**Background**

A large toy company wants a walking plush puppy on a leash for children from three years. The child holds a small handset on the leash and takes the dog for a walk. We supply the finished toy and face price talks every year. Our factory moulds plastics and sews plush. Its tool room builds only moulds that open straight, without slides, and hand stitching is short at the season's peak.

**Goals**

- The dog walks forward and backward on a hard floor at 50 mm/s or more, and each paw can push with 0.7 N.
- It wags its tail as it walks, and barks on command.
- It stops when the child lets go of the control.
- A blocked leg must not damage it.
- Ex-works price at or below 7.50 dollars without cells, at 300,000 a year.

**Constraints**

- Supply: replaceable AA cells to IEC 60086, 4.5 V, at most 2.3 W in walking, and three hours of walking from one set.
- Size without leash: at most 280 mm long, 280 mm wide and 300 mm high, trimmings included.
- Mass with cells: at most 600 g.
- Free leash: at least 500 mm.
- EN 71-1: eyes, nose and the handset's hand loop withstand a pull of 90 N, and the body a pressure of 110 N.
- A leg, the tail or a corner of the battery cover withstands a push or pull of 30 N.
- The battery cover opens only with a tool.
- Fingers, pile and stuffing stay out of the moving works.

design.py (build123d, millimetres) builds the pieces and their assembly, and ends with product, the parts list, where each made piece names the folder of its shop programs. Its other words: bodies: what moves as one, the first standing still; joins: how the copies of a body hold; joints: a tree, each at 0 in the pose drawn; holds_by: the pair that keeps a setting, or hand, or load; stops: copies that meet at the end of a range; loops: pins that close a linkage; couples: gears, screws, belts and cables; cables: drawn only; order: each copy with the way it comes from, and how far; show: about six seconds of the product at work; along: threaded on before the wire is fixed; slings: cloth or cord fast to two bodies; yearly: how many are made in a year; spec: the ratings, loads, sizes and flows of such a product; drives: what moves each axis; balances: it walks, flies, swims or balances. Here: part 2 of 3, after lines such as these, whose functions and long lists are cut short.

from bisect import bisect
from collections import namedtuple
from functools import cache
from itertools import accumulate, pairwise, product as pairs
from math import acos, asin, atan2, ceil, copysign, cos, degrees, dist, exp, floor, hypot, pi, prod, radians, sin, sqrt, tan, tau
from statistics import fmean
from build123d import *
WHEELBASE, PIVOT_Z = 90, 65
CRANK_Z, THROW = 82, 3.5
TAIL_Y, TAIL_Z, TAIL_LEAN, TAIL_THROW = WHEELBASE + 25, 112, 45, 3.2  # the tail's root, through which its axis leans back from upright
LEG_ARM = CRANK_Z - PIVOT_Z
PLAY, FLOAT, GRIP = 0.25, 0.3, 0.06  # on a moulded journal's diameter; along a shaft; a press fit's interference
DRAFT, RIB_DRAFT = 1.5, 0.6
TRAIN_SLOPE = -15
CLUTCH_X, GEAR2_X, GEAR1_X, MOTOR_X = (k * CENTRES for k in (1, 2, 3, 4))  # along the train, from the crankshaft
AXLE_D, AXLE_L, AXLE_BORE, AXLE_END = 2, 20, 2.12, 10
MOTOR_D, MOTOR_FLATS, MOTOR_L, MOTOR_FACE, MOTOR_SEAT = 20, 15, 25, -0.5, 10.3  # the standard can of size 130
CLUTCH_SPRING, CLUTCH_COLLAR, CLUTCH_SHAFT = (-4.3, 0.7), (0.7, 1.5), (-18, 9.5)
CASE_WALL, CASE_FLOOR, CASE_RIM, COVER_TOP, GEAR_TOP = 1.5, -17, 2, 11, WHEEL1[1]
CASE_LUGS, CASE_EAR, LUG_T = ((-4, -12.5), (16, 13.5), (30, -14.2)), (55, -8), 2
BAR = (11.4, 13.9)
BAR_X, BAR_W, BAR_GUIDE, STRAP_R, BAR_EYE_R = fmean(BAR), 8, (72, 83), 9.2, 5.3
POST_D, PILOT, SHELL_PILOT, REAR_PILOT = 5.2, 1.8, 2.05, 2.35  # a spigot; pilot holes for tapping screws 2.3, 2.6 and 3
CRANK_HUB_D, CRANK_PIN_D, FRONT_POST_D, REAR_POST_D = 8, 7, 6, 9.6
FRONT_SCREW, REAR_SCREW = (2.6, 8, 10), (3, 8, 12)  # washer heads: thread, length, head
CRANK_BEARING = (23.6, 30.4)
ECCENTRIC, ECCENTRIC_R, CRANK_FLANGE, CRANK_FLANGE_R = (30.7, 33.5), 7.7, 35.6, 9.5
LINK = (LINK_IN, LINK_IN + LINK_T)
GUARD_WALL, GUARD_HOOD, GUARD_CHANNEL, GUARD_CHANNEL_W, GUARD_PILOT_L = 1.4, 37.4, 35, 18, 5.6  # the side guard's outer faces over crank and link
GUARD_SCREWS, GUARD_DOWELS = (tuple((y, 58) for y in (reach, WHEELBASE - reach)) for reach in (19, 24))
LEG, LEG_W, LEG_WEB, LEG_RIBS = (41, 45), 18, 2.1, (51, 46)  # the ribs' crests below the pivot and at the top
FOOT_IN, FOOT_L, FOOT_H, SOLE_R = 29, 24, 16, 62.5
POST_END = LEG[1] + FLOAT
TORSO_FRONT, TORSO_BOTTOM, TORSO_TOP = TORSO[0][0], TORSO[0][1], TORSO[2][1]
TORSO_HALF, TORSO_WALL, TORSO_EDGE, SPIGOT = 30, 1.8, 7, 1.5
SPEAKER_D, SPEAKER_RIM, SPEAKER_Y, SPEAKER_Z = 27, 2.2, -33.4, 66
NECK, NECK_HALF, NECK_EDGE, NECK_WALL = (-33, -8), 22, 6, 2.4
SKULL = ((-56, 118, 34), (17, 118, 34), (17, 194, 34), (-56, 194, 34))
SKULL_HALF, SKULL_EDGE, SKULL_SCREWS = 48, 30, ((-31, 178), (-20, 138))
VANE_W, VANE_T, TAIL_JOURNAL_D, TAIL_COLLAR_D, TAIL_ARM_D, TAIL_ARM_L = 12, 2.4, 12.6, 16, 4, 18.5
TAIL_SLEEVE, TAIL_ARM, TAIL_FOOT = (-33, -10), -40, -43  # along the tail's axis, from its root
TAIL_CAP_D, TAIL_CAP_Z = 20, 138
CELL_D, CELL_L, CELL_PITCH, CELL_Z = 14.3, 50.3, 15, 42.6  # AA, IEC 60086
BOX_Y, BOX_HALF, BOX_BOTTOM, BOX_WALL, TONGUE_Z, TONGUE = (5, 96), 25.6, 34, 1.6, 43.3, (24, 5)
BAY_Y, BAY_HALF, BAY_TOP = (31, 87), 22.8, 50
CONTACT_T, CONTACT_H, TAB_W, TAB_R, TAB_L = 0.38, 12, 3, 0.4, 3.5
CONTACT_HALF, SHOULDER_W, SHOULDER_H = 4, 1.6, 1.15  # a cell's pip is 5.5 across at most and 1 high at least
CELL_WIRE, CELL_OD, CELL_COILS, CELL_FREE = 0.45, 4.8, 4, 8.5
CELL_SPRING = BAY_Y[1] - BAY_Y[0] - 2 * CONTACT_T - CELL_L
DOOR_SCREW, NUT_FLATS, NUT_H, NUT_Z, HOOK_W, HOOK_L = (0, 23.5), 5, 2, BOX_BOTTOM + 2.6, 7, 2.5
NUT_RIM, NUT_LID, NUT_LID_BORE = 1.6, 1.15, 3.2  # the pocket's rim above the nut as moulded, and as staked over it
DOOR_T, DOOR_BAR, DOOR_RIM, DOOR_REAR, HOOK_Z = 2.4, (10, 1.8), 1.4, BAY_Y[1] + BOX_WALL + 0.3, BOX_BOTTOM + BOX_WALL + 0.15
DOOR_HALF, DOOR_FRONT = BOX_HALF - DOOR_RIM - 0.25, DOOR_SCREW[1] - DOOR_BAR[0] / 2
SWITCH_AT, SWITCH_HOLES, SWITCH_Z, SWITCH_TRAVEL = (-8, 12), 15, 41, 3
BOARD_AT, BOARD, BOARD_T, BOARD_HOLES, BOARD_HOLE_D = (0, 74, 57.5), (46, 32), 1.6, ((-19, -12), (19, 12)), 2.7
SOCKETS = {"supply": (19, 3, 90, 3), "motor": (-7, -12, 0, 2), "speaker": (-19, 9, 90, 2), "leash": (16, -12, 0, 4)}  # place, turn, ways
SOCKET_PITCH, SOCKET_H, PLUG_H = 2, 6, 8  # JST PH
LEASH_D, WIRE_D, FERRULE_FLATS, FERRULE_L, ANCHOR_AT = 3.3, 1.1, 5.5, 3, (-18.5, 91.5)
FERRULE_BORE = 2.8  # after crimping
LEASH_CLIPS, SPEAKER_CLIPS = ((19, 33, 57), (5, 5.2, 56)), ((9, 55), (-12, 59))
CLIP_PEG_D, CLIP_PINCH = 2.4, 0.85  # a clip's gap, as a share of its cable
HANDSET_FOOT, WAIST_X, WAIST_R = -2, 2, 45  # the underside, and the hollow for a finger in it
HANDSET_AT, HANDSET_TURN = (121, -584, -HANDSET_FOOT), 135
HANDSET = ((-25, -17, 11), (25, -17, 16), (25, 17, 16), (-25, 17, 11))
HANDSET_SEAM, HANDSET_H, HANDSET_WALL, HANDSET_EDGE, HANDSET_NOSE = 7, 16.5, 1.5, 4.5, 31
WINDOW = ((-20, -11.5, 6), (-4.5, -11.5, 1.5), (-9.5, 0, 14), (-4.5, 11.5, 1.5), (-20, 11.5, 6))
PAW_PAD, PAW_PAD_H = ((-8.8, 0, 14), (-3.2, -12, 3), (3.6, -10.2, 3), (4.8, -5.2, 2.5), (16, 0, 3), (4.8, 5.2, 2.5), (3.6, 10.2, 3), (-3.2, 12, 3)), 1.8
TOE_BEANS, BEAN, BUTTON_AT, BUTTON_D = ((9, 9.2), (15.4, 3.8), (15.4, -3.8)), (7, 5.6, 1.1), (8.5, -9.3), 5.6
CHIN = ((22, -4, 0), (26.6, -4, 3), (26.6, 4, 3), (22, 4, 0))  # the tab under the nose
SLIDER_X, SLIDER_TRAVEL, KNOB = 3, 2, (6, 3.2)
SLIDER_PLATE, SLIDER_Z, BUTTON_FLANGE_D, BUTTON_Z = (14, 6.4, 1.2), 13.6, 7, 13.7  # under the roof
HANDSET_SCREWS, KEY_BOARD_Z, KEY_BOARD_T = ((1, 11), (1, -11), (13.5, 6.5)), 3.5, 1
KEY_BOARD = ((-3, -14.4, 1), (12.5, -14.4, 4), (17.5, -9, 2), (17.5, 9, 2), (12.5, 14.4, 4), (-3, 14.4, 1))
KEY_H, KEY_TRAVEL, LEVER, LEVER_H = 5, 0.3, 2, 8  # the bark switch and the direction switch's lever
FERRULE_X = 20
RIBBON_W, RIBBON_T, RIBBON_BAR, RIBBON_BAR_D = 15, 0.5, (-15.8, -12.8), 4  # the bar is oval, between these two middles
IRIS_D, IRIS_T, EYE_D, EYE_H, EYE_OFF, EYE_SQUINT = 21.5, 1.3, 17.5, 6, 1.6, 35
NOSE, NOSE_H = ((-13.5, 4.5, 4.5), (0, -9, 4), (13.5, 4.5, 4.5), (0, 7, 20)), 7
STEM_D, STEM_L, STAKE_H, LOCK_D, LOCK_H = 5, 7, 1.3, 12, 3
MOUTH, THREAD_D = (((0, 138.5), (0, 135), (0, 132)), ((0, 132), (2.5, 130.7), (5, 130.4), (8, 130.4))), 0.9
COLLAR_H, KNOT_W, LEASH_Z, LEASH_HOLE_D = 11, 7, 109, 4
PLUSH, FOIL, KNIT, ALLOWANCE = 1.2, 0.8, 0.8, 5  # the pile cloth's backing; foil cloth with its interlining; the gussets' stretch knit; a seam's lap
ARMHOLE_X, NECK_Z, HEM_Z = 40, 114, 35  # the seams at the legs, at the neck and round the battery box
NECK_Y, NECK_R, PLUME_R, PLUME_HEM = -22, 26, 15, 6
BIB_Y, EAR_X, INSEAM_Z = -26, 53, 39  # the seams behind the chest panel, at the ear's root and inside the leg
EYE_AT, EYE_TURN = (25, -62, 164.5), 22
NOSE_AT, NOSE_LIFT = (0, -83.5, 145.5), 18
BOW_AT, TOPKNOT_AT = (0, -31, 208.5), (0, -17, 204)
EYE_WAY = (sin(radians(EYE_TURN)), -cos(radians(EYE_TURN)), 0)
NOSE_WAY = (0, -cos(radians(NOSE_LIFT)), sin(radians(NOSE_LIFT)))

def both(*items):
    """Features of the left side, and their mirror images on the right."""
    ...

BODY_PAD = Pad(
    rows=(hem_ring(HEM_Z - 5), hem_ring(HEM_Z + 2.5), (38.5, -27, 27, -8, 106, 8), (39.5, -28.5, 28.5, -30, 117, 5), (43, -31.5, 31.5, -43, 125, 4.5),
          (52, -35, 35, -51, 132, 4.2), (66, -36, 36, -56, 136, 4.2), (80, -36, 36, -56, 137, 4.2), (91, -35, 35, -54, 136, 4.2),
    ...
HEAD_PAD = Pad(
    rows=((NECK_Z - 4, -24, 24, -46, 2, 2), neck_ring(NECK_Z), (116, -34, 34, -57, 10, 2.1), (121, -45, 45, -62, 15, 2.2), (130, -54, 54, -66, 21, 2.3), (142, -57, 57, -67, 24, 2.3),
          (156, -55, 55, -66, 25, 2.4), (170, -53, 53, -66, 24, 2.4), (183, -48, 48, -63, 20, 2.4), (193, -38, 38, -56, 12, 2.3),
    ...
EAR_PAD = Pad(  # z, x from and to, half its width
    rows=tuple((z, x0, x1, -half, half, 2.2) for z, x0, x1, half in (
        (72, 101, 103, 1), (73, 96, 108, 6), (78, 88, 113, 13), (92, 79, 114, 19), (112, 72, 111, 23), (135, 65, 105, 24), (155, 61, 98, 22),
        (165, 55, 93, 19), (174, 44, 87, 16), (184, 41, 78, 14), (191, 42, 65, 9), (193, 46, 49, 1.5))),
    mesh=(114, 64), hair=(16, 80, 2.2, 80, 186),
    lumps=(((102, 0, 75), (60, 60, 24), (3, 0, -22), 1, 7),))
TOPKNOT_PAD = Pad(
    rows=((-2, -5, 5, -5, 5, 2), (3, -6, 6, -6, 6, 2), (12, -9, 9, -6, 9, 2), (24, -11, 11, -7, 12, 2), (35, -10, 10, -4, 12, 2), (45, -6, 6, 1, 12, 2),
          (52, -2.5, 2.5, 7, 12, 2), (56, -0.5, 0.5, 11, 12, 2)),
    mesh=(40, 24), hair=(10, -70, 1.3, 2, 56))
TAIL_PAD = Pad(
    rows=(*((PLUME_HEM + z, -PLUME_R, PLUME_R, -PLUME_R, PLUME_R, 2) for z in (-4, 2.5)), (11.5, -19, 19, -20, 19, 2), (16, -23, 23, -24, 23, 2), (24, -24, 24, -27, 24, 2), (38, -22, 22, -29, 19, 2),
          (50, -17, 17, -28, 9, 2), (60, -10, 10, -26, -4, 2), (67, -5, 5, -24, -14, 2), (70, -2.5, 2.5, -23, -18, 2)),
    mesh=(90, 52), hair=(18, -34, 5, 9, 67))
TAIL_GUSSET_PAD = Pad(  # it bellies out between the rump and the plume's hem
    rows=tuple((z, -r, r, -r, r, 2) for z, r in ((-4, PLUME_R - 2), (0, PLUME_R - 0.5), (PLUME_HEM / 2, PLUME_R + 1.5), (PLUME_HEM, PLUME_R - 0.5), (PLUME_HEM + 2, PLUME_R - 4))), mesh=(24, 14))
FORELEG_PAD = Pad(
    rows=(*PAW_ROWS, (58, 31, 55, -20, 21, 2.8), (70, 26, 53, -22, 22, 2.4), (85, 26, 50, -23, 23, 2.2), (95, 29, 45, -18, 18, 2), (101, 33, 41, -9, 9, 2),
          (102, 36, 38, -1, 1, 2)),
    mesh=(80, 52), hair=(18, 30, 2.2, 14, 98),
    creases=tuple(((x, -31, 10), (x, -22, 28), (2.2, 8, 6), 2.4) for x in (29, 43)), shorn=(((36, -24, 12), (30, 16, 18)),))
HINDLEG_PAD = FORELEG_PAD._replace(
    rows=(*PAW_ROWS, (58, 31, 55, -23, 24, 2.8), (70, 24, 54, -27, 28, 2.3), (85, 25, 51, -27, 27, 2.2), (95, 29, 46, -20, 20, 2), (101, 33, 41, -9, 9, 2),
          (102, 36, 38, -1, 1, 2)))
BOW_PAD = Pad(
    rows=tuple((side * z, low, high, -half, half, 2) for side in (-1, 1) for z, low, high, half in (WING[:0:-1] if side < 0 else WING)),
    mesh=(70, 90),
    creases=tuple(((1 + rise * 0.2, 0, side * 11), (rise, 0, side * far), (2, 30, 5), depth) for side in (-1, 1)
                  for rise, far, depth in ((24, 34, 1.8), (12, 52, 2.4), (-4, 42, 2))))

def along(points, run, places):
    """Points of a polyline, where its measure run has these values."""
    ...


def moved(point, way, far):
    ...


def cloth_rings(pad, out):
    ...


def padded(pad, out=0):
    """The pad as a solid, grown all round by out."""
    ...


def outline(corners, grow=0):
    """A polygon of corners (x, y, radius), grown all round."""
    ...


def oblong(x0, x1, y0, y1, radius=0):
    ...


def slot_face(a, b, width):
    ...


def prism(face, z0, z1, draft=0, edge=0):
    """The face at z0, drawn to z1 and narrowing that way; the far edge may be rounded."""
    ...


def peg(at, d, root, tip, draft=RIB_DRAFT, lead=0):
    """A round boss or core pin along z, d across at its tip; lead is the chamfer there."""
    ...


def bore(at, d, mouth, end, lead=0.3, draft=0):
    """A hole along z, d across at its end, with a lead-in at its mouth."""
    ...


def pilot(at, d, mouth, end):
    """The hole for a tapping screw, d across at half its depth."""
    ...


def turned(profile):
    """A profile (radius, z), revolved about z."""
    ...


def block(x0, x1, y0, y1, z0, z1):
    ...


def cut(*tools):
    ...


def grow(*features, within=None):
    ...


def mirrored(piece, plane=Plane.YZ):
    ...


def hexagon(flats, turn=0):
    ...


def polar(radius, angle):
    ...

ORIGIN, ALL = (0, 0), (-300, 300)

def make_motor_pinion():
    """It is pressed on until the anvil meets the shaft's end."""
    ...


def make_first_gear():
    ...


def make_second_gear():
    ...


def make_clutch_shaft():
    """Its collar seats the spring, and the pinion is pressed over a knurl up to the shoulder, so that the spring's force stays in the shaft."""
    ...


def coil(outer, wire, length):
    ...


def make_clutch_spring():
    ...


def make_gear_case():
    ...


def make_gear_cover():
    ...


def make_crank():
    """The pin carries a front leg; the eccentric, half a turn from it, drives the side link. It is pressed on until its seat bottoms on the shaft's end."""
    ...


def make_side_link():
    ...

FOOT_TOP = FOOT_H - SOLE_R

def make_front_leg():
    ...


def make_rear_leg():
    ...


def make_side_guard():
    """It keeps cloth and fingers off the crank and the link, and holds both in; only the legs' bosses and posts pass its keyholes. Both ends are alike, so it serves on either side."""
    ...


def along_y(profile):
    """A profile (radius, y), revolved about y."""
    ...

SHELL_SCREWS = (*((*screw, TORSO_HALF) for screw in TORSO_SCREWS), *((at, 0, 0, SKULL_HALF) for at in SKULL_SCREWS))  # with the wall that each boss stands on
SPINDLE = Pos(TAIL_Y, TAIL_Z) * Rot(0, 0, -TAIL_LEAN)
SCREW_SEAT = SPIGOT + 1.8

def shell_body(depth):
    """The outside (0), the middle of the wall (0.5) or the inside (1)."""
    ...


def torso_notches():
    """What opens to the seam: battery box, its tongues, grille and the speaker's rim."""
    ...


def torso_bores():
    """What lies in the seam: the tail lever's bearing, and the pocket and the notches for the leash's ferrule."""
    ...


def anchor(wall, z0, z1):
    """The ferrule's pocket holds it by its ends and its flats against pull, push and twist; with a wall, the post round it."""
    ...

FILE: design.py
def tail_sleeve():
    """The spindle's outer bearing stands out of the back; its inner one is a rib."""
    (inner, outer), r = TAIL_SLEEVE, TAIL_JOURNAL_D / 2 + TORSO_WALL + 0.1
    return along_y([(0, inner), (r, inner), (r, outer - 0.05), (0, outer + 0.15)]).moved(SPINDLE) & block(*ALL, *ALL, 0, r + 1)


def tail_rib():
    return prism(oblong(-16, 9, TAIL_SLEEVE[0] - 0.25, TAIL_SLEEVE[0] + 2.1), TORSO_HALF - 1, 0, RIB_DRAFT).moved(SPINDLE)


def neck_flange():
    """It fills the cloth's neck under the collar, and shuts the head's filling off from the works."""
    r, z = NECK_R - 0.9, NECK_Z - 1.2
    return along_y([(0, z - 1.3), (r, z - 0.9), (r, z + 0.9), (0, z + 1.3)]).moved(Pos(NECK_Y, 0)) & block(*ALL, *ALL, 0, r + 1)


def bar_guide(left):
    """The tail bar runs between the ends of two hollow posts: the post and its well."""
    end = BAR[1] + 0.15 if left else 0.15 - BAR[0]
    return peg(BAR_GUIDE, 7.6, TORSO_HALF - 1, end, lead=0.4), peg(BAR_GUIDE, 4.4, TORSO_HALF + 1, end + 1.8)


def crank_bore():
    return bore((0, CRANK_Z), CRANK_HUB_D + PLAY, *CRANK_BEARING[::-1], draft=RIB_DRAFT)


def leash_hole():
    return bore((NECK_Y, LEASH_Z), LEASH_D + 0.1, NECK_HALF, NECK_HALF - NECK_WALL, 0.8)


def screw_well(at, end, left, half):
    """Each boss is cored out from the outside; in the left half the screw's head sits in there."""
    return peg(at, 5.3, half + 1, end + SCREW_SEAT) if left else peg(at, 4, half + 1, 8 - end)


def screw_bosses(left, wall):
    """The right half's bosses end in spigots, which enter those of the left."""
    for at, shoulder, end, half in SHELL_SCREWS:
        if left:
            grow(peg(at, 8, half, end), within=wall)
            cut(screw_well(at, end, left, half), bore(at, POST_D + 0.3, end, end + SPIGOT + 0.2), peg(at, 2.9, end, end + 4, 0))
        else:
            boss = peg(at, 7.2, half, -shoulder)
            grow(boss & wall, boss & block(*ALL, *ALL, -half, half / 3), peg(at, POST_D, -shoulder, -end - SPIGOT, lead=0.3))
            cut(screw_well(at, end, left, half), pilot(at, SHELL_PILOT, -end - SPIGOT, 9 - end))


def front_post():
    """Three gussets brace it, and their ends are the shoulder that the leg slides on."""
    shoulder = LEG[0] - FLOAT
    with BuildPart() as part:
        with BuildSketch(Plane.XY.offset(TORSO_HALF)):
            Rectangle(16, 2.4)
            Rectangle(2.4, 8, align=(Align.CENTER, Align.MAX))
        extrude(amount=shoulder - TORSO_HALF, taper=RIB_DRAFT)
        add(turned([(0, TORSO_HALF), (8.4, TORSO_HALF), (5.6, shoulder), (0, shoulder)]), mode=Mode.INTERSECT)
        grow(peg(ORIGIN, FRONT_POST_D, TORSO_HALF, POST_END, lead=0.3))
    return part.part.moved(Pos(0, PIVOT_Z))


def clip_reach(d):
    """A clip is a pair of pegs, this far to each side, that pinch a cable of this diameter."""
    return (CLIP_PINCH * d + CLIP_PEG_D) / 2


def shell_half(left):
    floor, wall, crank, rear = TORSO_HALF - TORSO_WALL, shell_body(0.5), (0, CRANK_Z), (WHEELBASE, PIVOT_Z)
    rib = lambda y0, y1, z0, z1, crest=0, root=floor + 0.5: prism(oblong(y0, y1, z0, z1), root, crest, RIB_DRAFT)
    crest, pad = CRANK_BEARING
    with BuildPart() as part:
        grow(shell_body(0), neck_flange(), tail_sleeve())
        cut(shell_body(1))
        grow(tail_rib() & wall, anchor(1.6, floor + 0.5, 0) & wall, bar_guide(left)[0])
        grow(*(rib(TORSO_FRONT, SPEAKER_Y + 5, SPEAKER_Z + k - 1, SPEAKER_Z + k + 1) for k in (-9, 9)), within=wall)
        grow(*(rib(y - 1, y + 1, TORSO_BOTTOM, TONGUE_Z + 5) for y in (BOX_Y[0] - 3, BOX_Y[1] + 3)), within=wall)
        # Ribs carry the neck's walls on into the torso and the skull, and back the legs' posts
        grow(rib(NECK[1] - 2.5, NECK[1] - 0.3, TORSO_TOP - 5, TORSO_TOP - 0.5), within=wall)
        grow(*(rib(y - 1.1, y + 1.1, SKULL[0][1], SKULL[0][1] + 22, root=SKULL_HALF) for y in (NECK[0] + 0.8, NECK[1] - 0.8)), within=wall)
        grow(rib(-1, 1, TORSO_BOTTOM, TORSO_TOP, crest + 0.2), rib(WHEELBASE - 1, WHEELBASE + 1, BAY_TOP + 3, TORSO_TOP, crest + 0.2),
             rib(WHEELBASE - 12, TAIL_Y - 9, PIVOT_Z - 1, PIVOT_Z + 1, crest + 0.4), within=wall)
        cut(*torso_notches(), *torso_bores(), bar_guide(left)[1])
        # A ring that ties the ribs behind the rear post, the crank's bearing, and two rails for the side link, between which the rear leg's pin runs
        grow(peg(rear, 11.4, floor, crest), peg(crank, CRANK_HUB_D + 4, floor, crest), peg(crank, 15, TORSO_HALF, pad, 30))
        grow(*(prism(oblong(WHEELBASE - 8, WHEELBASE + 8, CRANK_Z + k - 0.8, CRANK_Z + k + 0.8, 0.7), TORSO_HALF, LINK[0] - 0.2, 5) for k in (-3.9, 3.5)))
        # Two fences hold the link's eye at the height of the rear leg's pin while the leg is put on
        grow(*(prism(oblong(WHEELBASE - 6, WHEELBASE + 6, CRANK_Z + k - 0.7, CRANK_Z + k + 0.7, 0.6), TORSO_HALF - 0.5, LINK[1] + 1, 1) for k in (-6.4, 6)))
        grow(*(peg(at, 4.8, floor, TORSO_HALF - GUARD_PILOT_L) for at in GUARD_SCREWS), *(peg(at, 2, TORSO_HALF, TORSO_HALF + 2, lead=0.4) for at in GUARD_DOWELS))
        cut(*(pilot(at, PILOT, TORSO_HALF, TORSO_HALF - GUARD_PILOT_L) for at in GUARD_SCREWS))
        grow(front_post(), peg(rear, REAR_POST_D + 3.4, TORSO_HALF, CRANK_FLANGE), peg(rear, REAR_POST_D, CRANK_FLANGE, POST_END, lead=0.3))
        cut(crank_bore(), pilot((0, PIVOT_Z), SHELL_PILOT, POST_END, TORSO_HALF), pilot(rear, REAR_PILOT, POST_END, POST_END - 9), peg(rear, 7.5, crest, CRANK_FLANGE - 2))
        screw_bosses(left, wall)
        if left:
            cut(leash_hole())
        else:
            grow(*(peg((y, z + side * clip_reach(WIRE_D)), CLIP_PEG_D, floor, 17.5, 0.25, 0.4) for y, z in SPEAKER_CLIPS for side in (-1, 1)))
            grow(*(rib(y - 0.8, y + 0.8, z - 1.5, z + 1.5, 23) for y, z in SPEAKER_CLIPS))
    return part.part


def make_left_shell():
    return shell_half(left=True)


def make_right_shell():
    return mirrored(shell_half(left=False), Plane.XY)


# ---------------------------------------------------------------- the battery box
END_WALLS = ((BAY_Y[0], 1), (BAY_Y[1], -1))  # each with the way into the bay
CONTACT_EDGE = 1.5 * CELL_PITCH - 0.9
BRIDGES = tuple((way * CELL_PITCH / 2, wall, way) for wall, way in END_WALLS)
TERMINALS = tuple((-way * CELL_PITCH, wall, way) for wall, way in END_WALLS)  # plus, minus


def bay(wall=0):
    slack = (BAY_TOP - BOX_BOTTOM) * tan(radians(RIB_DRAFT)) + wall
    return prism(oblong(-BAY_HALF - slack, BAY_HALF + slack, BAY_Y[0] - slack, BAY_Y[1] + slack, 0.8 + wall), BOX_BOTTOM, BAY_TOP + wall, RIB_DRAFT)


def deck_wells():
    inner = BOX_HALF - BOX_WALL
    return [prism(oblong(-inner, inner, y0, y1, 1), TONGUE_Z + BOX_WALL, BOX_BOTTOM + BOX_WALL, RIB_DRAFT)
            for y0, y1 in ((BOX_Y[0] + BOX_WALL, BAY_Y[0] - BOX_WALL - 0.3), (BAY_Y[1] + BOX_WALL + 0.3, BOX_Y[1] - BOX_WALL))]


def hook_notches():
    return [prism(oblong(x - HOOK_W / 2 - 0.3, x + HOOK_W / 2 + 0.3, BAY_Y[1] - 1, BAY_Y[1] + BOX_WALL + 0.7), BOX_BOTTOM, BOX_BOTTOM + 3.6, 2) for x in (-CELL_PITCH, CELL_PITCH)]


def make_battery_box(staked=True):
    plan, deck, roof = oblong(-BOX_HALF, BOX_HALF, *BOX_Y, 3), BOX_BOTTOM + BOX_WALL, BAY_TOP + BOX_WALL
    with BuildPart() as part:
        grow(prism(plan, TONGUE_Z, BOX_BOTTOM - DOOR_T, RIB_DRAFT), prism(plan, TONGUE_Z, TONGUE_Z + BOX_WALL))
        grow(prism(oblong(-TONGUE[0] / 2, TONGUE[0] / 2, BOX_Y[0] - TONGUE[1], BOX_Y[1] + TONGUE[1], 1.5), TONGUE_Z, TONGUE_Z + BOX_WALL))
        grow(prism(oblong(-BAY_HALF - BOX_WALL - 0.2, BAY_HALF + BOX_WALL + 0.2, BAY_Y[0] - BOX_WALL - 0.2, BAY_Y[1] + BOX_WALL + 0.2, 2), TONGUE_Z + BOX_WALL, roof, RIB_DRAFT, 1.5))
        cut(bay(), *deck_wells(), *hook_notches())
        cut(prism(oblong(DOOR_RIM - BOX_HALF, BOX_HALF - DOOR_RIM, BOX_Y[0] + DOOR_RIM, BOX_Y[1] - DOOR_RIM, 1.6), BOX_BOTTOM - DOOR_T, BOX_BOTTOM, 1))  # the door lies flush in a rim
        grow(*(prism(oblong(x - 0.65, x + 0.65, BAY_Y[0] + 8, BAY_Y[1] - 8), BAY_TOP, CELL_Z + 2.4, RIB_DRAFT) for x in (-CELL_PITCH / 2, CELL_PITCH / 2)))
        for wall, way in END_WALLS:
            across_bay = lambda x0, x1, y0, y1: oblong(*sorted((way * x0, way * x1)), *sorted((wall + way * y0, wall + way * y1)))
            # Shoulders beside the contacts let a cell's pip through, and keep the flat end of a reversed cell off
            for cell, side in ((CELL_PITCH, 1), (0, -1), (-CELL_PITCH, 1)):
                edge = cell + side * (CONTACT_HALF + 0.2)
                grow(prism(across_bay(edge, edge + side * SHOULDER_W, -0.5, SHOULDER_H), BAY_TOP, CELL_Z - 5.5, RIB_DRAFT))
            for x0, x1 in ((CELL_PITCH / 2 - 2, CELL_PITCH / 2 + 2), (-BAY_HALF - 0.5, 1.1 - CONTACT_EDGE)):  # the contacts are pushed up behind lips
                grow(prism(across_bay(x0, x1, 1.1, 2.1), BAY_TOP, BAY_TOP - 2.5))
        cut(*(block(x - TAB_W / 2 - 0.2, x + TAB_W / 2 + 0.2, *sorted((wall, wall + way * 1.1)), BAY_TOP - 1, roof) for x, wall, way in (*TERMINALS, *BRIDGES)))
        # The door's screw draws its nut down onto the floor of a pocket; a hot tool spreads the pocket's rim over the nut, so that the driver cannot push it in
        crest = NUT_Z + NUT_H + (NUT_LID if staked else NUT_RIM)
        grow(peg(DOOR_SCREW, 8.8, deck, crest))
        cut(peg(DOOR_SCREW, 5.6, BOX_BOTTOM, BOX_BOTTOM + 0.8, 0), peg(DOOR_SCREW, 2.8, BOX_BOTTOM, NUT_Z, 0))
        pocket, mouth = (hexagon(flats).moved(Pos(*DOOR_SCREW)) for flats in (NUT_FLATS - 0.08, NUT_FLATS + 0.5))
        if staked:
            cut(prism(pocket, NUT_Z + NUT_H, NUT_Z), peg(DOOR_SCREW, NUT_LID_BORE, NUT_Z + NUT_H, crest, 0))
        else:
            cut(prism(pocket, crest, NUT_Z), prism(mouth, crest, NUT_Z + NUT_H + 0.4, 16))
        for (x, y, z), root in zip(LEASH_CLIPS, (roof, TONGUE_Z + BOX_WALL)):
            grow(*(peg((x + side * clip_reach(LEASH_D), y), CLIP_PEG_D, root, z + LEASH_D, lead=0.5) for side in (-1, 1)))
        for side in (-1, 1):
            at = (SWITCH_AT[0] + side * SWITCH_HOLES / 2, SWITCH_AT[1])
            grow(peg(at, 4, deck, SWITCH_Z))
            cut(pilot(at, 1.55, SWITCH_Z, deck - 0.4))
        cut(block(SWITCH_AT[0] - 3.3, SWITCH_AT[0] + 3.3, SWITCH_AT[1] - 1.8, SWITCH_AT[1] + 1.8, BOX_BOTTOM, deck))
        for x, y in BOARD_HOLES:
            grow(peg((x, BOARD_AT[1] + y), 4.8, roof - 0.5, BOARD_AT[2]), peg((-x * 0.5, BOARD_AT[1] + y * 0.5), 3, roof, BOARD_AT[2]))
            cut(pilot((x, BOARD_AT[1] + y), PILOT, BOARD_AT[2], roof))
    return part.part


def make_battery_door():
    """Its hooks slide over the rear deck; a captive screw holds the middle of a stiff bar along its front edge, with its head in a well."""
    rear, low, (wide, high) = DOOR_REAR, BOX_BOTTOM - DOOR_T, DOOR_BAR
    with BuildPart() as part:
        add(prism(oblong(-DOOR_HALF, DOOR_HALF, DOOR_FRONT, rear, 2), BOX_BOTTOM, low, 0, 0.4))
        grow(prism(oblong(0.5 - DOOR_HALF, DOOR_HALF - 0.5, DOOR_FRONT + 0.5, DOOR_FRONT + wide + 0.5, 2), low, low - high, 10, 1))
        grow(*(prism(oblong(0.3 - BAY_HALF, BAY_HALF - 0.3, y - 0.6, y + 0.6), BOX_BOTTOM, CELL_Z - CELL_D / 2 - 0.15) for y in (BAY_Y[0] + 14, BAY_Y[1] - 14)))
        for x in (-CELL_PITCH, CELL_PITCH):
            grow(block(x - HOOK_W / 2, x + HOOK_W / 2, rear - 1.6, rear, BOX_BOTTOM, BOX_BOTTOM + 3))
            grow(block(x - HOOK_W / 2, x + HOOK_W / 2, rear - 1.6, rear + HOOK_L, HOOK_Z, BOX_BOTTOM + 3))
        cut(peg(DOOR_SCREW, 5.5, low - high, low, DRAFT), peg(DOOR_SCREW, 2.8, low, BOX_BOTTOM, 0))
        cut(*(block(-8, 8, y - 0.6, y + 0.6, low, low + 0.4) for y in (60, 63, 66, 69)))  # a thumb grip
    return part.part


TAB_RISE = BOX_WALL + 0.02 - TAB_R
TAB_FLAT = TAB_RISE + pi / 2 * (TAB_R + CONTACT_T / 2) + TAB_L


def contact_outline(cells, tab):
    """A contact as it lies in the strip; y runs up the bay's end wall."""
    half = (cells - 1) * CELL_PITCH / 2 + CONTACT_HALF
    reach = max(half, CONTACT_EDGE - CELL_PITCH)  # an end contact reaches on to the lip in the corner
    return ((-half, -CONTACT_H, 1.5), (reach, -CONTACT_H, 1.5), (reach, 0, 0.4), (TAB_W / 2, 0, 0.2), (TAB_W / 2, tab, 0), (-TAB_W / 2, tab, 0), (-TAB_W / 2, 0, 0.2), (-half, 0, 0.4))


def contact(cells):
    """Its tab goes up through the bay's roof and is folded down on it."""
    with BuildPart() as part:
        extrude(outline(contact_outline(cells, TAB_RISE)), amount=CONTACT_T)
        with BuildSketch(Plane.YZ):
            with Locations((TAB_RISE, CONTACT_T + TAB_R)):
                Circle(TAB_R + CONTACT_T)
                Circle(TAB_R, mode=Mode.SUBTRACT)
                Rectangle(2, 2, align=(Align.MIN, Align.MAX), mode=Mode.INTERSECT)
            with Locations((TAB_RISE + TAB_R, CONTACT_T + TAB_R)):
                Rectangle(CONTACT_T, TAB_L, align=Align.MIN)
        extrude(amount=TAB_W / 2, both=True)
    return part.part


def make_bridge_contact():
    return contact(2)


def make_end_contact():
    return contact(1)


def make_cell_spring():
    return coil(CELL_OD, CELL_WIRE, CELL_SPRING)


def board_outline():
    return oblong(-BOARD[0] / 2, BOARD[0] / 2, -BOARD[1] / 2, BOARD[1] / 2, 1.5)


def make_main_board():
    with BuildPart() as part:
        extrude(board_outline(), amount=BOARD_T)
        with Locations(*BOARD_HOLES):
            Hole(BOARD_HOLE_D / 2)
    return part.part


# ---------------------------------------------------------------- the handset
def handset_body(end, inset=0):
    """The upper or the lower half, from the seam to its end."""
    body = prism(outline(HANDSET, -inset), HANDSET_SEAM, end - copysign(inset, end - HANDSET_SEAM), 3, HANDSET_EDGE - inset)
    return body - Solid.make_cylinder(WAIST_R + inset, 60, Plane((WAIST_X, -30, -WAIST_R), x_dir=(0, 0, -1), z_dir=(0, 1, 0)))


def along_handset(profile):
    return turned(profile).moved(Plane((0, 0, HANDSET_SEAM), x_dir=(0, 0.6, 0.8), z_dir=(1, 0, 0)).location)


def handset_window(end, wall=0):
    """The well that the ribbon shows in; it widens from the seam."""
    beyond = end + copysign(3, end - HANDSET_SEAM)
    if wall:
        return prism(outline(WINDOW, wall + 0.3), beyond, HANDSET_SEAM, RIB_DRAFT)
    return prism(outline(WINDOW, 0.3), beyond, HANDSET_SEAM, 1)


def handset_notches():
    """What lies in the seam: the leash's bore and the ribbon's slot."""
    return [along_handset([(0, 16), (LEASH_D / 2 + 0.05, 16), (LEASH_D / 2 + 0.05, HANDSET_NOSE + 1), (0, HANDSET_NOSE + 1)]),
            block(-27, WINDOW[0][0] + 2, -RIBBON_W / 2 - 0.5, RIBBON_W / 2 + 0.5, HANDSET_SEAM - 1.8, HANDSET_SEAM + 1.8)]


def ribbon_bar(room=0):
    """Its ends lie in the window's walls."""
    bar = prism(slot_face(*((x, HANDSET_SEAM) for x in RIBBON_BAR), RIBBON_BAR_D + 2 * room), *ALL).moved(Rot(90, 0, 0))
    return bar & prism(outline(WINDOW, 1.2 + 4 * room), 0, HANDSET_H)


def handset_half(end, *relief):
    wall, z = handset_body(end, HANDSET_WALL / 2), sorted((HANDSET_SEAM, end))
    with BuildPart() as part:
        grow(handset_body(end), *relief)
        grow(along_handset([(0, 21), (5.2, 21), (3.2, HANDSET_NOSE - 0.5), (2.7, HANDSET_NOSE), (0, HANDSET_NOSE)]), within=block(0, 40, -9, 9, *z))
        cut(handset_body(end, HANDSET_WALL))
        # A rib and two cheeks hold the leash's ferrule against push and twist
        cheeks = [oblong(FERRULE_X - 1, 26, *sorted((side * (FERRULE_FLATS / 2 + 0.05), side * (FERRULE_FLATS / 2 + 1.4)))) for side in (-1, 1)]
        grow(handset_window(end, 1.2), *(prism(rib, end, HANDSET_SEAM, RIB_DRAFT) for rib in (oblong(FERRULE_X - 1.5, FERRULE_X, -4.3, 4.3), *cheeks)), within=wall)
        cut(handset_window(end), *handset_notches())
    return part.part


def make_handset_top():
    top, ceiling = HANDSET_H, HANDSET_H - HANDSET_WALL
    length, width, high = BEAN
    beans = [prism(slot_face((x - (length - width) / 2, y), (x + (length - width) / 2, y), width), top - 0.8, top + high, 5, 1) for x, y in TOE_BEANS]
    with BuildPart() as part:
        add(handset_half(top, prism(outline(PAW_PAD), top - 0.5, top + PAW_PAD_H, edge=PAW_PAD_H - 0.1), *beans))
        reach = SLIDER_TRAVEL + (KNOB[0] - KNOB[1]) / 2
        cut(prism(slot_face((SLIDER_X - reach, 0), (SLIDER_X + reach, 0), KNOB[1] + 0.4), top + 3, ceiling - 1, RIB_DRAFT))
        cut(peg(BUTTON_AT, BUTTON_D + 0.35, ceiling - 1, top + 3, 0), ribbon_bar(room=0.1))
        for at in HANDSET_SCREWS:
            grow(peg(at, 4.6, ceiling + 0.5, KEY_BOARD_Z + KEY_BOARD_T))
            cut(pilot(at, PILOT, KEY_BOARD_Z + KEY_BOARD_T, ceiling - 1))
    return part.part


def handset_screw_well(at):
    return peg(at, 4.8, HANDSET_FOOT - 1, KEY_BOARD_Z - 1.4)


def make_handset_bottom():
    with BuildPart() as part:
        add(handset_half(HANDSET_FOOT, prism(outline(CHIN), HANDSET_SEAM, 1, 3, 1.5)))
        grow(ribbon_bar(), peg(BUTTON_AT, 3, 0.2, KEY_BOARD_Z))  # the peg backs the bark switch
        for at in HANDSET_SCREWS:
            grow(peg(at, 7, HANDSET_FOOT, KEY_BOARD_Z), within=handset_body(HANDSET_FOOT, HANDSET_WALL / 2))
            cut(handset_screw_well(at), peg(at, 2.6, 0, KEY_BOARD_Z, 0))
    return part.part


KEY_TOP = KEY_BOARD_Z + KEY_BOARD_T


def make_slider():
    length, width, thick = SLIDER_PLATE
    under = SLIDER_Z + thick
    with BuildPart() as part:
        grow(prism(oblong(-length / 2, length / 2, -width / 2, width / 2, 1), SLIDER_Z, under), prism(oblong(-2.3, 2.3, -2.3, 2.3, 1), SLIDER_Z, under - 4))
        grow(prism(slot_face(((KNOB[1] - KNOB[0]) / 2, 0), ((KNOB[0] - KNOB[1]) / 2, 0), KNOB[1]), under, HANDSET_H + PAW_PAD_H + 1.5, RIB_DRAFT, 1))
        cut(prism(oblong(*(side * (LEVER - GRIP) / 2 for side in (-1, 1, -1, 1))), under - 4, KEY_TOP + LEVER_H))
    return part.part


def make_bark_button():
    flange = BUTTON_Z
    with BuildPart() as part:
        add(peg(ORIGIN, BUTTON_D - 0.1, flange + 1, HANDSET_H + 1.8))
        fillet(part.edges().sort_by(Axis.Z)[-1], 1.4)
        grow(peg(ORIGIN, BUTTON_FLANGE_D, flange, flange + 1, 0), peg(ORIGIN, 4, flange, KEY_TOP + KEY_H))
        cut(peg(ORIGIN, 1.8, KEY_TOP + KEY_H, HANDSET_H))
    return part.part

def make_key_board():
    with BuildPart() as part:
        extrude(outline(KEY_BOARD), amount=KEY_BOARD_T)
        with Locations(*HANDSET_SCREWS):
            Hole(BOARD_HOLE_D / 2)
    return part.part


# ---------------------------------------------------------------- bands of foil cloth
def band_runs(wheels):
    """A closed band round wheels (x, y, radius of its middle; less than 0: passed on the other side): the straight run that leaves each, and its heading."""
    runs = []
    for (x0, y0, r0), (x1, y1, r1) in pairwise((*wheels, wheels[0])):
        heading = atan2(y1 - y0, x1 - x0) - asin((r1 - r0) / hypot(x1 - x0, y1 - y0))
        runs.append((*(Vector(x + r * sin(heading), y - r * cos(heading)) for x, y, r in ((x0, y0, r0), (x1, y1, r1))), heading))
    return runs


def band_path(wheels, lap=0):
    """The runs of a band from one end to the other. The ends meet in the middle of the last run; with a lap, the second lies inside the first."""
    start, end, heading = band_runs(wheels)[-1]
    middle, reach, inward = (start + end) / 2, Vector(*polar((lap or -SEAM_GAP) / 2, heading)), Vector(*polar(bool(lap) * (RIBBON_T + 0.03), heading + pi / 2))
    x, y, radius = wheels[-1]
    return [(middle - reach, end, heading), *band_runs((*wheels[:-1], (x + inward.X, y + inward.Y, radius)))[:-1], (start + inward, middle + reach + inward, heading)]


def band(wheels, wide, lap=0):
    """The band, standing along z."""
    runs = band_path(wheels, lap)
    with BuildPart() as part:
        with BuildSketch():
            with BuildLine():
                ends = []
                for out in (-RIBBON_T / 2, RIBBON_T / 2):
                    edges = [(*(point + Vector(*polar(out, heading - pi / 2)) for point in (leave, arrive)), heading) for leave, arrive, heading in runs]
                    for leave, arrive, _ in edges:
                        Line(leave, arrive)
                    for (_, arrive, heading), (leave, _, _) in pairwise(edges):
                        TangentArc(arrive, leave, tangent=polar(1, heading))
                    ends.append((edges[0][0], edges[-1][1]))
                for end in zip(*ends):
                    Line(*end)
            make_face()
        extrude(amount=wide / 2, both=True)
    return part.part


SEAM_GAP, LOOP_LAP = 0.1, 1.5 * RIBBON_W  # collar and knot are stitched down at both ends; the hand loop's ends are lapped and box-stitched
COLLAR_R, COLLAR_HOLE_Z = NECK_R + PLUSH + RIBBON_T / 2, LEASH_Z - NECK_Z + COLLAR_H / 2
COLLAR_WHEELS = ((-0.6, 0, COLLAR_R), (0.6, 0, COLLAR_R))
KNOT_WHEELS = ((0, 0, 3.1), (2.2, 0, 3.1))
BAR_WHEELS = tuple((x, HANDSET_SEAM, RIBBON_BAR_D / 2 + RIBBON_T / 2 + 0.05) for x in RIBBON_BAR)
LOOP_WHEELS = ((-25, HANDSET_SEAM - 3.4, -3), *BAR_WHEELS, BAR_WHEELS[0], (-25, HANDSET_SEAM + 3.4, -3), (-54, HANDSET_FOOT + 8.75, 8.5))


def make_collar():
    with BuildPart() as part:
        add(band(COLLAR_WHEELS, COLLAR_H))
        cut(Solid.make_cylinder(LEASH_HOLE_D / 2, 40, Plane((0, 0, COLLAR_HOLE_Z), z_dir=(1, 0, 0))))
    return part.part


def make_knot_band():
    return band(KNOT_WHEELS, KNOT_W)


def make_hand_loop():
    return band(LOOP_WHEELS, RIBBON_W, LOOP_LAP)


# ---------------------------------------------------------------- eyes and nose; each stands on the cloth, at z = 0
def stem(root, staked):
    # The hollow stem goes through the cloth and a lock washer, and a hot tool spreads its end
    r, seat = STEM_D / 2, -PLUSH - LOCK_H
    head = sqrt(1 + (r * r - 1) * (STEM_L + seat) / STAKE_H)
    end = [(head, seat), (head, seat - STAKE_H), (1, seat - STAKE_H)] if staked else [(r - 0.04, -STEM_L), (1.04, -STEM_L)]
    return turned([(0, root), (r + 0.1, root), (r, seat), *end, (1, -PLUSH), (0, -PLUSH)])


def dome(radius, foot, rim, top):
    """A spherical cap on a short rim."""
    with BuildPart() as part:
        with BuildSketch(Plane.XZ):
            with BuildLine():
                TangentArc((0, top), (radius, rim), tangent=(1, 0))
                Polyline((radius, rim), (radius, foot), (0, foot), (0, top))
            make_face()
        revolve(axis=Axis.Z)
    return part.part


def make_eye(staked=True):
    with BuildPart() as part:
        add(dome(EYE_D / 2, IRIS_T, IRIS_T + 1, IRIS_T + EYE_H))
        cut(turned([(0, IRIS_T), (EYE_D / 2 - 2.2, IRIS_T), (EYE_D / 2 - 2.4, IRIS_T + 0.5), (STEM_D / 2 + 0.8, IRIS_T + EYE_H - 3), (0, IRIS_T + EYE_H - 3)]))
        grow(stem(IRIS_T + EYE_H - 3, staked))
    return part.part


def make_iris():
    """The glitter disc that the eye sits on, off its middle."""
    with BuildPart() as part:
        add(peg((0, -EYE_OFF), IRIS_D, 0, IRIS_T, 0, 0.3))
        cut(bore(ORIGIN, STEM_D + 0.35, IRIS_T, 0, 0.2))
    return part.part


def make_nose(staked=True):
    with BuildPart() as part:
        loft([scale(outline(NOSE), size, about=(0, 0, 0), mode=Mode.PRIVATE).moved(Pos(0, 0, NOSE_H * sqrt(1 - size ** 2.6))).face() for size in (1, 0.96, 0.86, 0.7, 0.5, 0.3, 0.12)])
        cut(peg((0, 0.5), 8, 0, 3.6, 15))
        grow(stem(3.6, staked))
    return part.part


def make_lock_washer():
    with BuildPart() as part:
        add(turned([(0, 0), (LOCK_D / 2, 0), (LOCK_D / 2, -1.2), (STEM_D / 2 + 1.8, -1.6), (STEM_D / 2 + 1.4, -LOCK_H), (0, -LOCK_H)]))
        cut(bore(ORIGIN, STEM_D + PLAY, 0, -LOCK_H, 0.5))
    return part.part


# ---------------------------------------------------------------- the plush: panels
# The coat is one closed skin: a gusset joins each sleeve to its armhole, and another the plume to the rump. A sleeve is fast to its leg at the sole only, so the leg's top swings inside it.
SLEEVE_X = ARMHOLE_X + KNIT
LEFT_FLANK_PAD = BODY_PAD._replace(laps=((1, BIB_Y, -1),))
RIGHT_FLANK_PAD = BODY_PAD._replace(laps=(*LEFT_FLANK_PAD.laps, (0, 0, -1)))
NAPE_PAD, RIGHT_PLUME_PAD, PAW_CLOTH_PAD = (pad._replace(laps=(lap,)) for pad, lap in ((HEAD_PAD, (1, NECK_Y, -1)), (TAIL_PAD, (0, 0, -1)), (FORELEG_PAD, (0, SLEEVE_X, 1))))


@cache
def panel(pad, x=ALL, y=ALL, z=ALL, thick=PLUSH):
    """The cloth over a pad, between seams."""
    with BuildPart() as part:
        add(padded(pad, thick).intersect(block(*x, *y, *z)))
        cut(padded(pad))
    return part.part


def punched(piece, holes):
    with BuildPart() as part:
        add(piece)
        cut(*(Solid.make_cylinder(d / 2, 8, Plane(moved(at, way, -4), z_dir=way)) for at, way, d in holes))
    return part.part


EYE_SPOTS = tuple((moved(at, way, PLUSH), way) for at, way in both((EYE_AT, EYE_WAY)))
NOSE_SPOT = (moved(NOSE_AT, NOSE_WAY, PLUSH), NOSE_WAY)
FACE_HOLES = tuple((at, way, STEM_D + 0.2) for at, way in (*EYE_SPOTS, NOSE_SPOT))
LEASH_HOLES = (((NECK_R, NECK_Y, LEASH_Z), (1, 0, 0), LEASH_HOLE_D),)


def make_chest_panel():
    return panel(BODY_PAD, y=(-300, BIB_Y), z=(0, NECK_Z))


def flank(pad, spine):
    return panel(pad, (spine, ARMHOLE_X), (BIB_Y - ALLOWANCE, 300), (HEM_Z, NECK_Z))


def make_left_flank():
    return punched(flank(LEFT_FLANK_PAD, 0), LEASH_HOLES)


def make_right_flank():
    return mirrored(flank(RIGHT_FLANK_PAD, -ALLOWANCE))


def make_face_panel():
    return punched(panel(HEAD_PAD, y=(-300, NECK_Y), z=(NECK_Z, 300)), FACE_HOLES)


def make_nape_panel():
    return panel(NAPE_PAD, y=(NECK_Y - ALLOWANCE, 300), z=(NECK_Z, 300))


def make_ear_panel():
    """The front of the left ear and, turned round, the back of the right one."""
    return panel(EAR_PAD, x=(EAR_X + PLUSH, 300), y=(-300, 0))


def make_ear_counter_panel():
    return mirrored(make_ear_panel(), Plane.XZ)


def make_left_topknot():
    return panel(TOPKNOT_PAD, x=(0, 300), z=(0, 300))


def make_right_topknot():
    return mirrored(make_left_topknot())


def make_left_plume():
    return panel(TAIL_PAD, x=(0, 300), z=(PLUME_HEM, 300))


def make_right_plume():
    return mirrored(panel(RIGHT_PLUME_PAD, x=(-ALLOWANCE, 300), z=(PLUME_HEM, 300)))


def make_tail_gusset():
    return panel(TAIL_GUSSET_PAD, z=(0, PLUME_HEM))


GUSSET_HOLE = ((0, PIVOT_Z - 1), (0, CRANK_Z + 1), 22)  # a slot round the leg's bosses


@cache
def gusset_curve(pad):
    """Where the sleeve's edge runs, from the paw up the front and down the back, seen from the side."""
    crossings = [sorted(along((a, b), (a[0], b[0]), [SLEEVE_X])[0][1:] for a, b in map(sorted, pairwise((*r, r[0]))) if a[0] < SLEEVE_X <= b[0]) for r in cloth_rings(pad, PLUSH)]
    crossings = [pair for pair in crossings if len(pair) == 2 and min(z for _, z in pair) > INSEAM_Z + 1]
    edge = [*(pair[0] for pair in crossings), *(pair[1] for pair in crossings[::-1])]
    return Edge.make_spline([(edge[0][0], INSEAM_Z), *edge, (edge[-1][0], INSEAM_Z)])


def leg_gusset(pad):
    """The inner side of a leg: flat stretch knit, sewn to the sleeve and the paw along its edge and to the armhole round its slot."""
    curve = gusset_curve(pad)
    with BuildPart() as part:
        with BuildSketch():
            with BuildLine():
                add(curve)
                Line(curve @ 1, curve @ 0)
            make_face()
            add(slot_face(*GUSSET_HOLE), mode=Mode.SUBTRACT)
        extrude(amount=KNIT / 2, both=True)
    return part.part


def make_foreleg_gusset():
    return leg_gusset(FORELEG_PAD)


def make_hindleg_gusset():
    return leg_gusset(HINDLEG_PAD)


def make_left_foreleg_sleeve():
    return panel(FORELEG_PAD, x=(SLEEVE_X, 300))


def make_right_foreleg_sleeve():
    return mirrored(make_left_foreleg_sleeve())


def make_left_hindleg_sleeve():
    return panel(HINDLEG_PAD, x=(SLEEVE_X, 300))


def make_right_hindleg_sleeve():
    return mirrored(make_left_hindleg_sleeve())


def make_left_paw():
    return panel(PAW_CLOTH_PAD, x=(0, SLEEVE_X + ALLOWANCE), z=(-1, INSEAM_Z))


def make_right_paw():
    return mirrored(make_left_paw())


def make_bow_panel():
    return panel(BOW_PAD, y=(-300, 0), thick=FOIL)


def make_mouth_stitch():
    face, r = padded(HEAD_PAD, PLUSH), THREAD_D / 2
    on_face = lambda x, z: min((hit[0] for hit in face.find_intersection_points(Axis((x, -150, z), (0, 1, 0)))), key=lambda p: p.Y) - Vector(0, 0.8 * r, 0)
    lines = [[on_face(x, z) for x, z in line] for line in MOUTH]
    lines.append([Vector(-p.X, p.Y, p.Z) for p in lines[-1]])
    with BuildPart() as part:
        grow(*(Solid.make_sphere(r + 0.03).moved(Pos(p)) for p in {tuple(round(c, 3) for c in p) for line in lines for p in line}))
        grow(*(Solid.make_cylinder(r, (b - a).length, Plane(a, z_dir=b - a)) for line in lines for a, b in pairwise(line)))
    return part.part


# ---------------------------------------------------------------- where things stand
SIDE = Plane.YZ.location
GEARBOX = SIDE * Pos(0, CRANK_Z) * Rot(0, 0, TRAIN_SLOPE)
PLUME = Pos(0, TAIL_Y, NECK_Z)
HANDSET_PLACE = Pos(HANDSET_AT) * Rot(0, 0, HANDSET_TURN)
BOW = Pos(BOW_AT) * Rot(0, -90, 0)
UPRIGHT = Rot(90, 0, 0)


def facing(at, way):
    return Plane(at, x_dir=Vector(0, 0, 1).cross(Vector(way)), z_dir=way).location


def across(side, y, z, swing=0):
    """The place of a piece that serves on both sides: side 1 is the left."""
    return Pos(0, y, z) * Rot(swing, 0, 0) * Rot(0, 0, 90 - 90 * side) * SIDE


def front_swing(side):
    return -side * degrees(atan2(THROW, LEG_ARM))


def rear_swing(side):
    """The angle at which the side link reaches the rear leg's pin."""
    reach = hypot(WHEELBASE + side * THROW, LEG_ARM)
    return degrees(atan2(WHEELBASE + side * THROW, LEG_ARM) - acos((LEG_ARM ** 2 + reach ** 2 - WHEELBASE ** 2) / (2 * LEG_ARM * reach)))


def rear_pin(side):
    return (WHEELBASE - LEG_ARM * sin(radians(rear_swing(side))), PIVOT_Z + LEG_ARM * cos(radians(rear_swing(side))))


def link_place(side):
    y, z = rear_pin(side)
    return Pos(0, -side * THROW, CRANK_Z) * Rot(degrees(atan2(z - CRANK_Z, y + side * THROW)), 0, 0) * SIDE * Rot(90 - 90 * side, 0, 0)


def sleeve_place(y, swing):
    return Pos(0, y, PIVOT_Z) * Rot(swing, 0, 0) * Pos(0, 0, -PIVOT_Z)


def contact_place(x, wall, way):
    return Pos(x, wall, BAY_TOP) * Rot(0, 0, 90 + 90 * way) * UPRIGHT


def socket_place(name):
    x, y, turn, _ = SOCKETS[name]
    return Pos(BOARD_AT) * Pos(x, y, BOARD_T) * Rot(0, 0, turn)


def spot(place, x=0, y=0, z=0):
    return list((place * Pos(x, y, z)).position)


def heading(place, x, y, z):
    return list(Vector(spot(place, x, y, z)) - place.position)


EYES = [facing(at, way) * Rot(0, 0, copysign(EYE_SQUINT, at[0])) for at, way in EYE_SPOTS]
LOCKS = [facing(at, way) * Pos(0, 0, -PLUSH) for at, way in (*EYE_SPOTS, NOSE_SPOT)]
CELLS = [(x, BAY_Y[1] - CONTACT_T - CELL_SPRING, -1) if x else (x, BAY_Y[0] + CONTACT_T + CELL_SPRING, 1) for x in (-CELL_PITCH, 0, CELL_PITCH)]  # minus end, and the way to plus


# ---------------------------------------------------------------- fillings, as they lie in the coat
# Loose fibre goes only into the head, which is shut all round; the rest is bonded wadding, which does not shed into the works.
def filling(pad, room, *hard):
    with BuildPart() as part:
        add(padded(pad._replace(hair=None)).intersect(room))
        cut(*hard)
    return part.part


def both_shells():
    return shell_body(0).moved(SIDE), shell_body(0).moved(SIDE).mirror(Plane.YZ)


def make_head_filling():
    return filling(HEAD_PAD, block(*ALL, *ALL, NECK_Z + 1, 300), *both_shells(), *(peg(ORIGIN, LOCK_D + 1, 3, -STEM_L, 0).moved(place) for place in LOCKS))


def make_tail_wadding():
    return filling(TAIL_PAD, block(*ALL, *ALL, PLUME_HEM + 2, 300), peg(ORIGIN, TAIL_CAP_D, 0, TAIL_CAP_Z - NECK_Z, 0))


def make_chest_wadding():
    return filling(BODY_PAD, block(*ALL, -300, TORSO_FRONT, TORSO_BOTTOM + 1, TORSO_TOP))


def make_rump_wadding():
    """A saddle that is slit for the tail's sleeve."""
    return filling(BODY_PAD, block(*ALL, WHEELBASE - 20, 300, TORSO_TOP - 0.3, NECK_Z - 2), prism(slot_face((0, 0), (0, TAIL_Y), TAIL_COLLAR_D + 4), TORSO_TOP - 1, NECK_Z))


def make_left_paw_wadding():
    """A toe cap that is slit at the heel."""
    slits = (block(LEG[0], LEG_RIBS[0] - 1, -FOOT_L / 2, 300, *ALL), block(FOOT_IN, LEG[0], -FOOT_L / 2, 300, 0, PIVOT_Z + FOOT_TOP))
    return filling(FORELEG_PAD, block(*ALL, *ALL, PIVOT_Z - SOLE_R + 2, INSEAM_Z - 7), *slits)


def make_right_paw_wadding():
    return mirrored(make_left_paw_wadding())


# ---------------------------------------------------------------- bought parts
def make_screw(d, length, washer=0, tapping=True):
    """A pan head with a cross recess; on a washer head the washer is pressed from the same blank."""
    r, head, high, lift = d / 2, (0.95 if tapping else 1) * d, 0.83 * d, 0.7 * bool(washer)
    tip = [(0.1 * d, -length), (r, 0.8 * d - length)] if tapping else [(r - 0.3, -length), (r, 0.3 - length)]
    with BuildPart() as part:
        add(turned([(0, -length), *tip, (r, 0), *([(washer / 2, 0), (washer / 2, lift)] if washer else []), (head, lift), (head, lift + 0.5 * high), (0.63 * d, lift + high), (0, lift + high)]))
        with Locations((0, 0, lift + high)):
            for turn in (0, 90):
                Box(d, 0.22 * d, d, rotation=(0, 0, turn), mode=Mode.SUBTRACT)
    return part.part


def make_axle():
    r = AXLE_D / 2
    return turned([(0, 0), (r - 0.2, 0), (r, 0.2), (r, AXLE_L - 0.2), (r - 0.2, AXLE_L), (0, AXLE_L)])


def make_motor():
    with BuildPart() as part:
        with BuildSketch():
            Circle(MOTOR_D / 2)
            Rectangle(MOTOR_FLATS, MOTOR_D + 1, mode=Mode.INTERSECT)
        extrude(amount=-MOTOR_L)
        grow(peg(ORIGIN, 6, 0, 1.6, 0), peg(ORIGIN, 10, -MOTOR_L, -MOTOR_L - 2, 0))
        cut(peg(ORIGIN, AXLE_D + 0.04, 2, -MOTOR_L, 0), peg(ORIGIN, 12.6, -3, 5 - MOTOR_L, 0))
    return part.part


def make_motor_rotor():
    return turned([(0, 0.2 - MOTOR_L), (1, 0.2 - MOTOR_L), (1, 5.2 - MOTOR_L), (6, 5.2 - MOTOR_L), (6, -3.2), (1, -3.2), (1, 9.3), (0.8, 9.5), (0, 9.5)])


def make_speaker():
    r = SPEAKER_D / 2
    return turned([(0, -0.6), (r - 1.5, -0.6), (r - 1.5, 0), (r, 0), (r, -SPEAKER_RIM), (7, -SPEAKER_RIM), (7, -5), (0, -5)])


def make_cell():
    r = CELL_D / 2
    return turned([(0, 0), (r - 0.4, 0), (r, 0.5), (r, 48.6), (r - 0.4, 49.1), (2.55, 49.1), (2.55, CELL_L), (0, CELL_L)])


def make_ring(outer, inner, high):
    return coil(outer, (outer - inner) / 2, high)


def make_nut():
    with BuildPart() as part:
        extrude(hexagon(NUT_FLATS), amount=NUT_H)
        add(turned([(1.25, 0), (NUT_FLATS / 2, 0), (3, 0.35), (3, NUT_H - 0.35), (NUT_FLATS / 2, NUT_H), (1.25, NUT_H)]), mode=Mode.INTERSECT)
    return part.part


def make_ferrule():
    """As crimped: it sinks into the leash's jacket and squeezes the cores."""
    with BuildPart() as part:
        extrude(hexagon(FERRULE_FLATS), amount=FERRULE_L / 2, both=True)
        Hole(FERRULE_BORE / 2)
    return part.part


def make_power_switch():
    with BuildPart() as part:
        grow(block(-9.7, 9.7, -2.9, 2.9, 0, 0.4), block(-5.4, 5.4, -2.9, 2.9, 0, 5), *(block(x - 0.4, x + 0.4, -0.8, 0.8, 5, 8) for x in (-3, 0, 3)))
        cut(block(-3.05, 3.05, -1.55, 1.55, 0, 1), block(-4.5, 4.5, -2.05, 2.05, 1, 3.1), *(peg((side * SWITCH_HOLES / 2, 0), 2.2, 0, 1, 0) for side in (-1, 1)))
    return part.part


def make_power_knob():
    with BuildPart() as part:
        grow(block(-1.5, 1.5, -1.5, 1.5, -8, 1.05), block(-3, 3, -2, 2, 1.05, 3.05))
    return part.part


def make_socket(ways):
    half = (ways + 1) * SOCKET_PITCH / 2
    with BuildPart() as part:
        add(block(-half, half, -2.25, 2.25, 0, SOCKET_H))
        cut(block(0.5 - half, half - 0.5, -1.75, 1.75, 1.5, SOCKET_H), block(-0.5, 0.5, -2.25, 0, 2.5, SOCKET_H))
    return part.part


def make_plug(ways):
    half = (ways + 1) * SOCKET_PITCH / 2
    with BuildPart() as part:
        grow(block(0.5 - half, half - 0.5, -1.77, 1.77, 1.5, PLUG_H), block(-half, half, -2.25, 2.25, PLUG_H - 1.2, PLUG_H), block(-0.45, 0.45, -2.25, 0, 3, PLUG_H))
    return part.part


def make_direction_switch():
    reach = SLIDER_TRAVEL + LEVER / 2
    with BuildPart() as part:
        add(block(-5.7, 5.7, -2.3, 2.3, 0, 4))
        cut(block(-reach - 0.1, reach + 0.1, -1.05, 1.05, 3, 4), block(-SLIDER_TRAVEL - 2.5, SLIDER_TRAVEL + 2.5, -1.65, 1.65, 1, 3.1))
    return part.part


def make_direction_lever():
    with BuildPart() as part:
        grow(block(-2.5, 2.5, -1.6, 1.6, 1.05, 3.05), block(*(side * LEVER / 2 for side in (-1, 1, -1, 1)), 3, LEVER_H))
    return part.part


def make_bark_switch():
    with BuildPart() as part:
        add(block(-3, 3, -3, 3, 0, 3.5))
        cut(peg(ORIGIN, 3.6, 2, 4, 0), peg(ORIGIN, 4.6, 2 - KEY_TRAVEL, 3, 0))
    return part.part


def make_bark_plunger():
    return turned([(0, 2), (2.25, 2), (2.25, 3), (1.75, 3), (1.75, KEY_H), (0, KEY_H)])


if __name__ == "__main__":
    SIDES, FACE_DOWN = (1, -1), Rot(180, 0, 0)
    crank, link, front_leg, rear_leg, axle = make_crank(), make_side_link(), make_front_leg(), make_rear_leg(), make_axle()
    shell_screw, case_screw, board_screw, switch_screw = make_screw(2.6, 10), make_screw(2.3, 8), make_screw(2.3, 6.5), make_screw(2, 5)
    front_screw, rear_screw = make_screw(*FRONT_SCREW), make_screw(*REAR_SCREW)
    door_screw, guard = make_screw(2.5, 8, tapping=False), make_side_guard()
    cell, cell_spring, bridge, end_contact = make_cell(), make_cell_spring(), make_bridge_contact(), make_end_contact()
    socket, plug, ferrule = make_socket(2), make_plug(2), make_ferrule()
    eye, iris, lock_washer = make_eye(), make_iris(), make_lock_washer()
    ear, ear_counter, left_paw, right_paw, bow = make_ear_panel(), make_ear_counter_panel(), make_left_paw(), make_right_paw(), make_bow_panel()
    fore_gusset, hind_gusset, left_wadding, right_wadding = make_foreleg_gusset(), make_hindleg_gusset(), make_left_paw_wadding(), make_right_paw_wadding()
    guards = [across(side, WHEELBASE / 2, 0) * Pos(-WHEELBASE / 2, 0) for side in SIDES]
    fore, hind = ({side: sleeve_place(y, swing(side)) for side in SIDES} for y, swing in ((0, front_swing), (WHEELBASE, rear_swing)))
    motor, switch = GEARBOX * Pos(MOTOR_X, 0, MOTOR_FACE), Pos(*SWITCH_AT, SWITCH_Z)
    slider, button = HANDSET_PLACE * Pos(SLIDER_X, 0), HANDSET_PLACE * Pos(*BUTTON_AT)
    assembly = Compound(children=[
        SIDE * make_right_shell(),  # Right shell-1
        SIDE * make_left_shell(),  # Left shell-1
        *[SIDE * Pos(*at, end + SCREW_SEAT) * shell_screw for at, _, end, _ in SHELL_SCREWS],  # Shell screw
        GEARBOX * make_gear_case(),  # Gear case-1
        GEARBOX * make_gear_cover(),  # Gear cover-1
        *[GEARBOX * Pos(*at, CASE_RIM - LUG_T) * FACE_DOWN * board_screw for at in CASE_LUGS],  # Case screw
        motor * make_motor(),  # Motor-1
        motor * make_motor_rotor(),  # Motor rotor-1
        GEARBOX * Pos(MOTOR_X, 0) * make_motor_pinion(),  # Motor pinion-1
        *[GEARBOX * Pos(x, 0, AXLE_END - AXLE_L) * axle for x in (GEAR1_X, GEAR2_X)],  # Gear axle
        GEARBOX * Pos(GEAR1_X, 0) * make_first_gear(),  # First gear-1
        GEARBOX * Pos(GEAR2_X, 0) * make_second_gear(),  # Second gear-1
        GEARBOX * Pos(CLUTCH_X, 0) * make_clutch_shaft(),  # Clutch shaft-1
        GEARBOX * Pos(CLUTCH_X, 0, CLUTCH_SPRING[0]) * make_clutch_spring(),  # Clutch spring-1
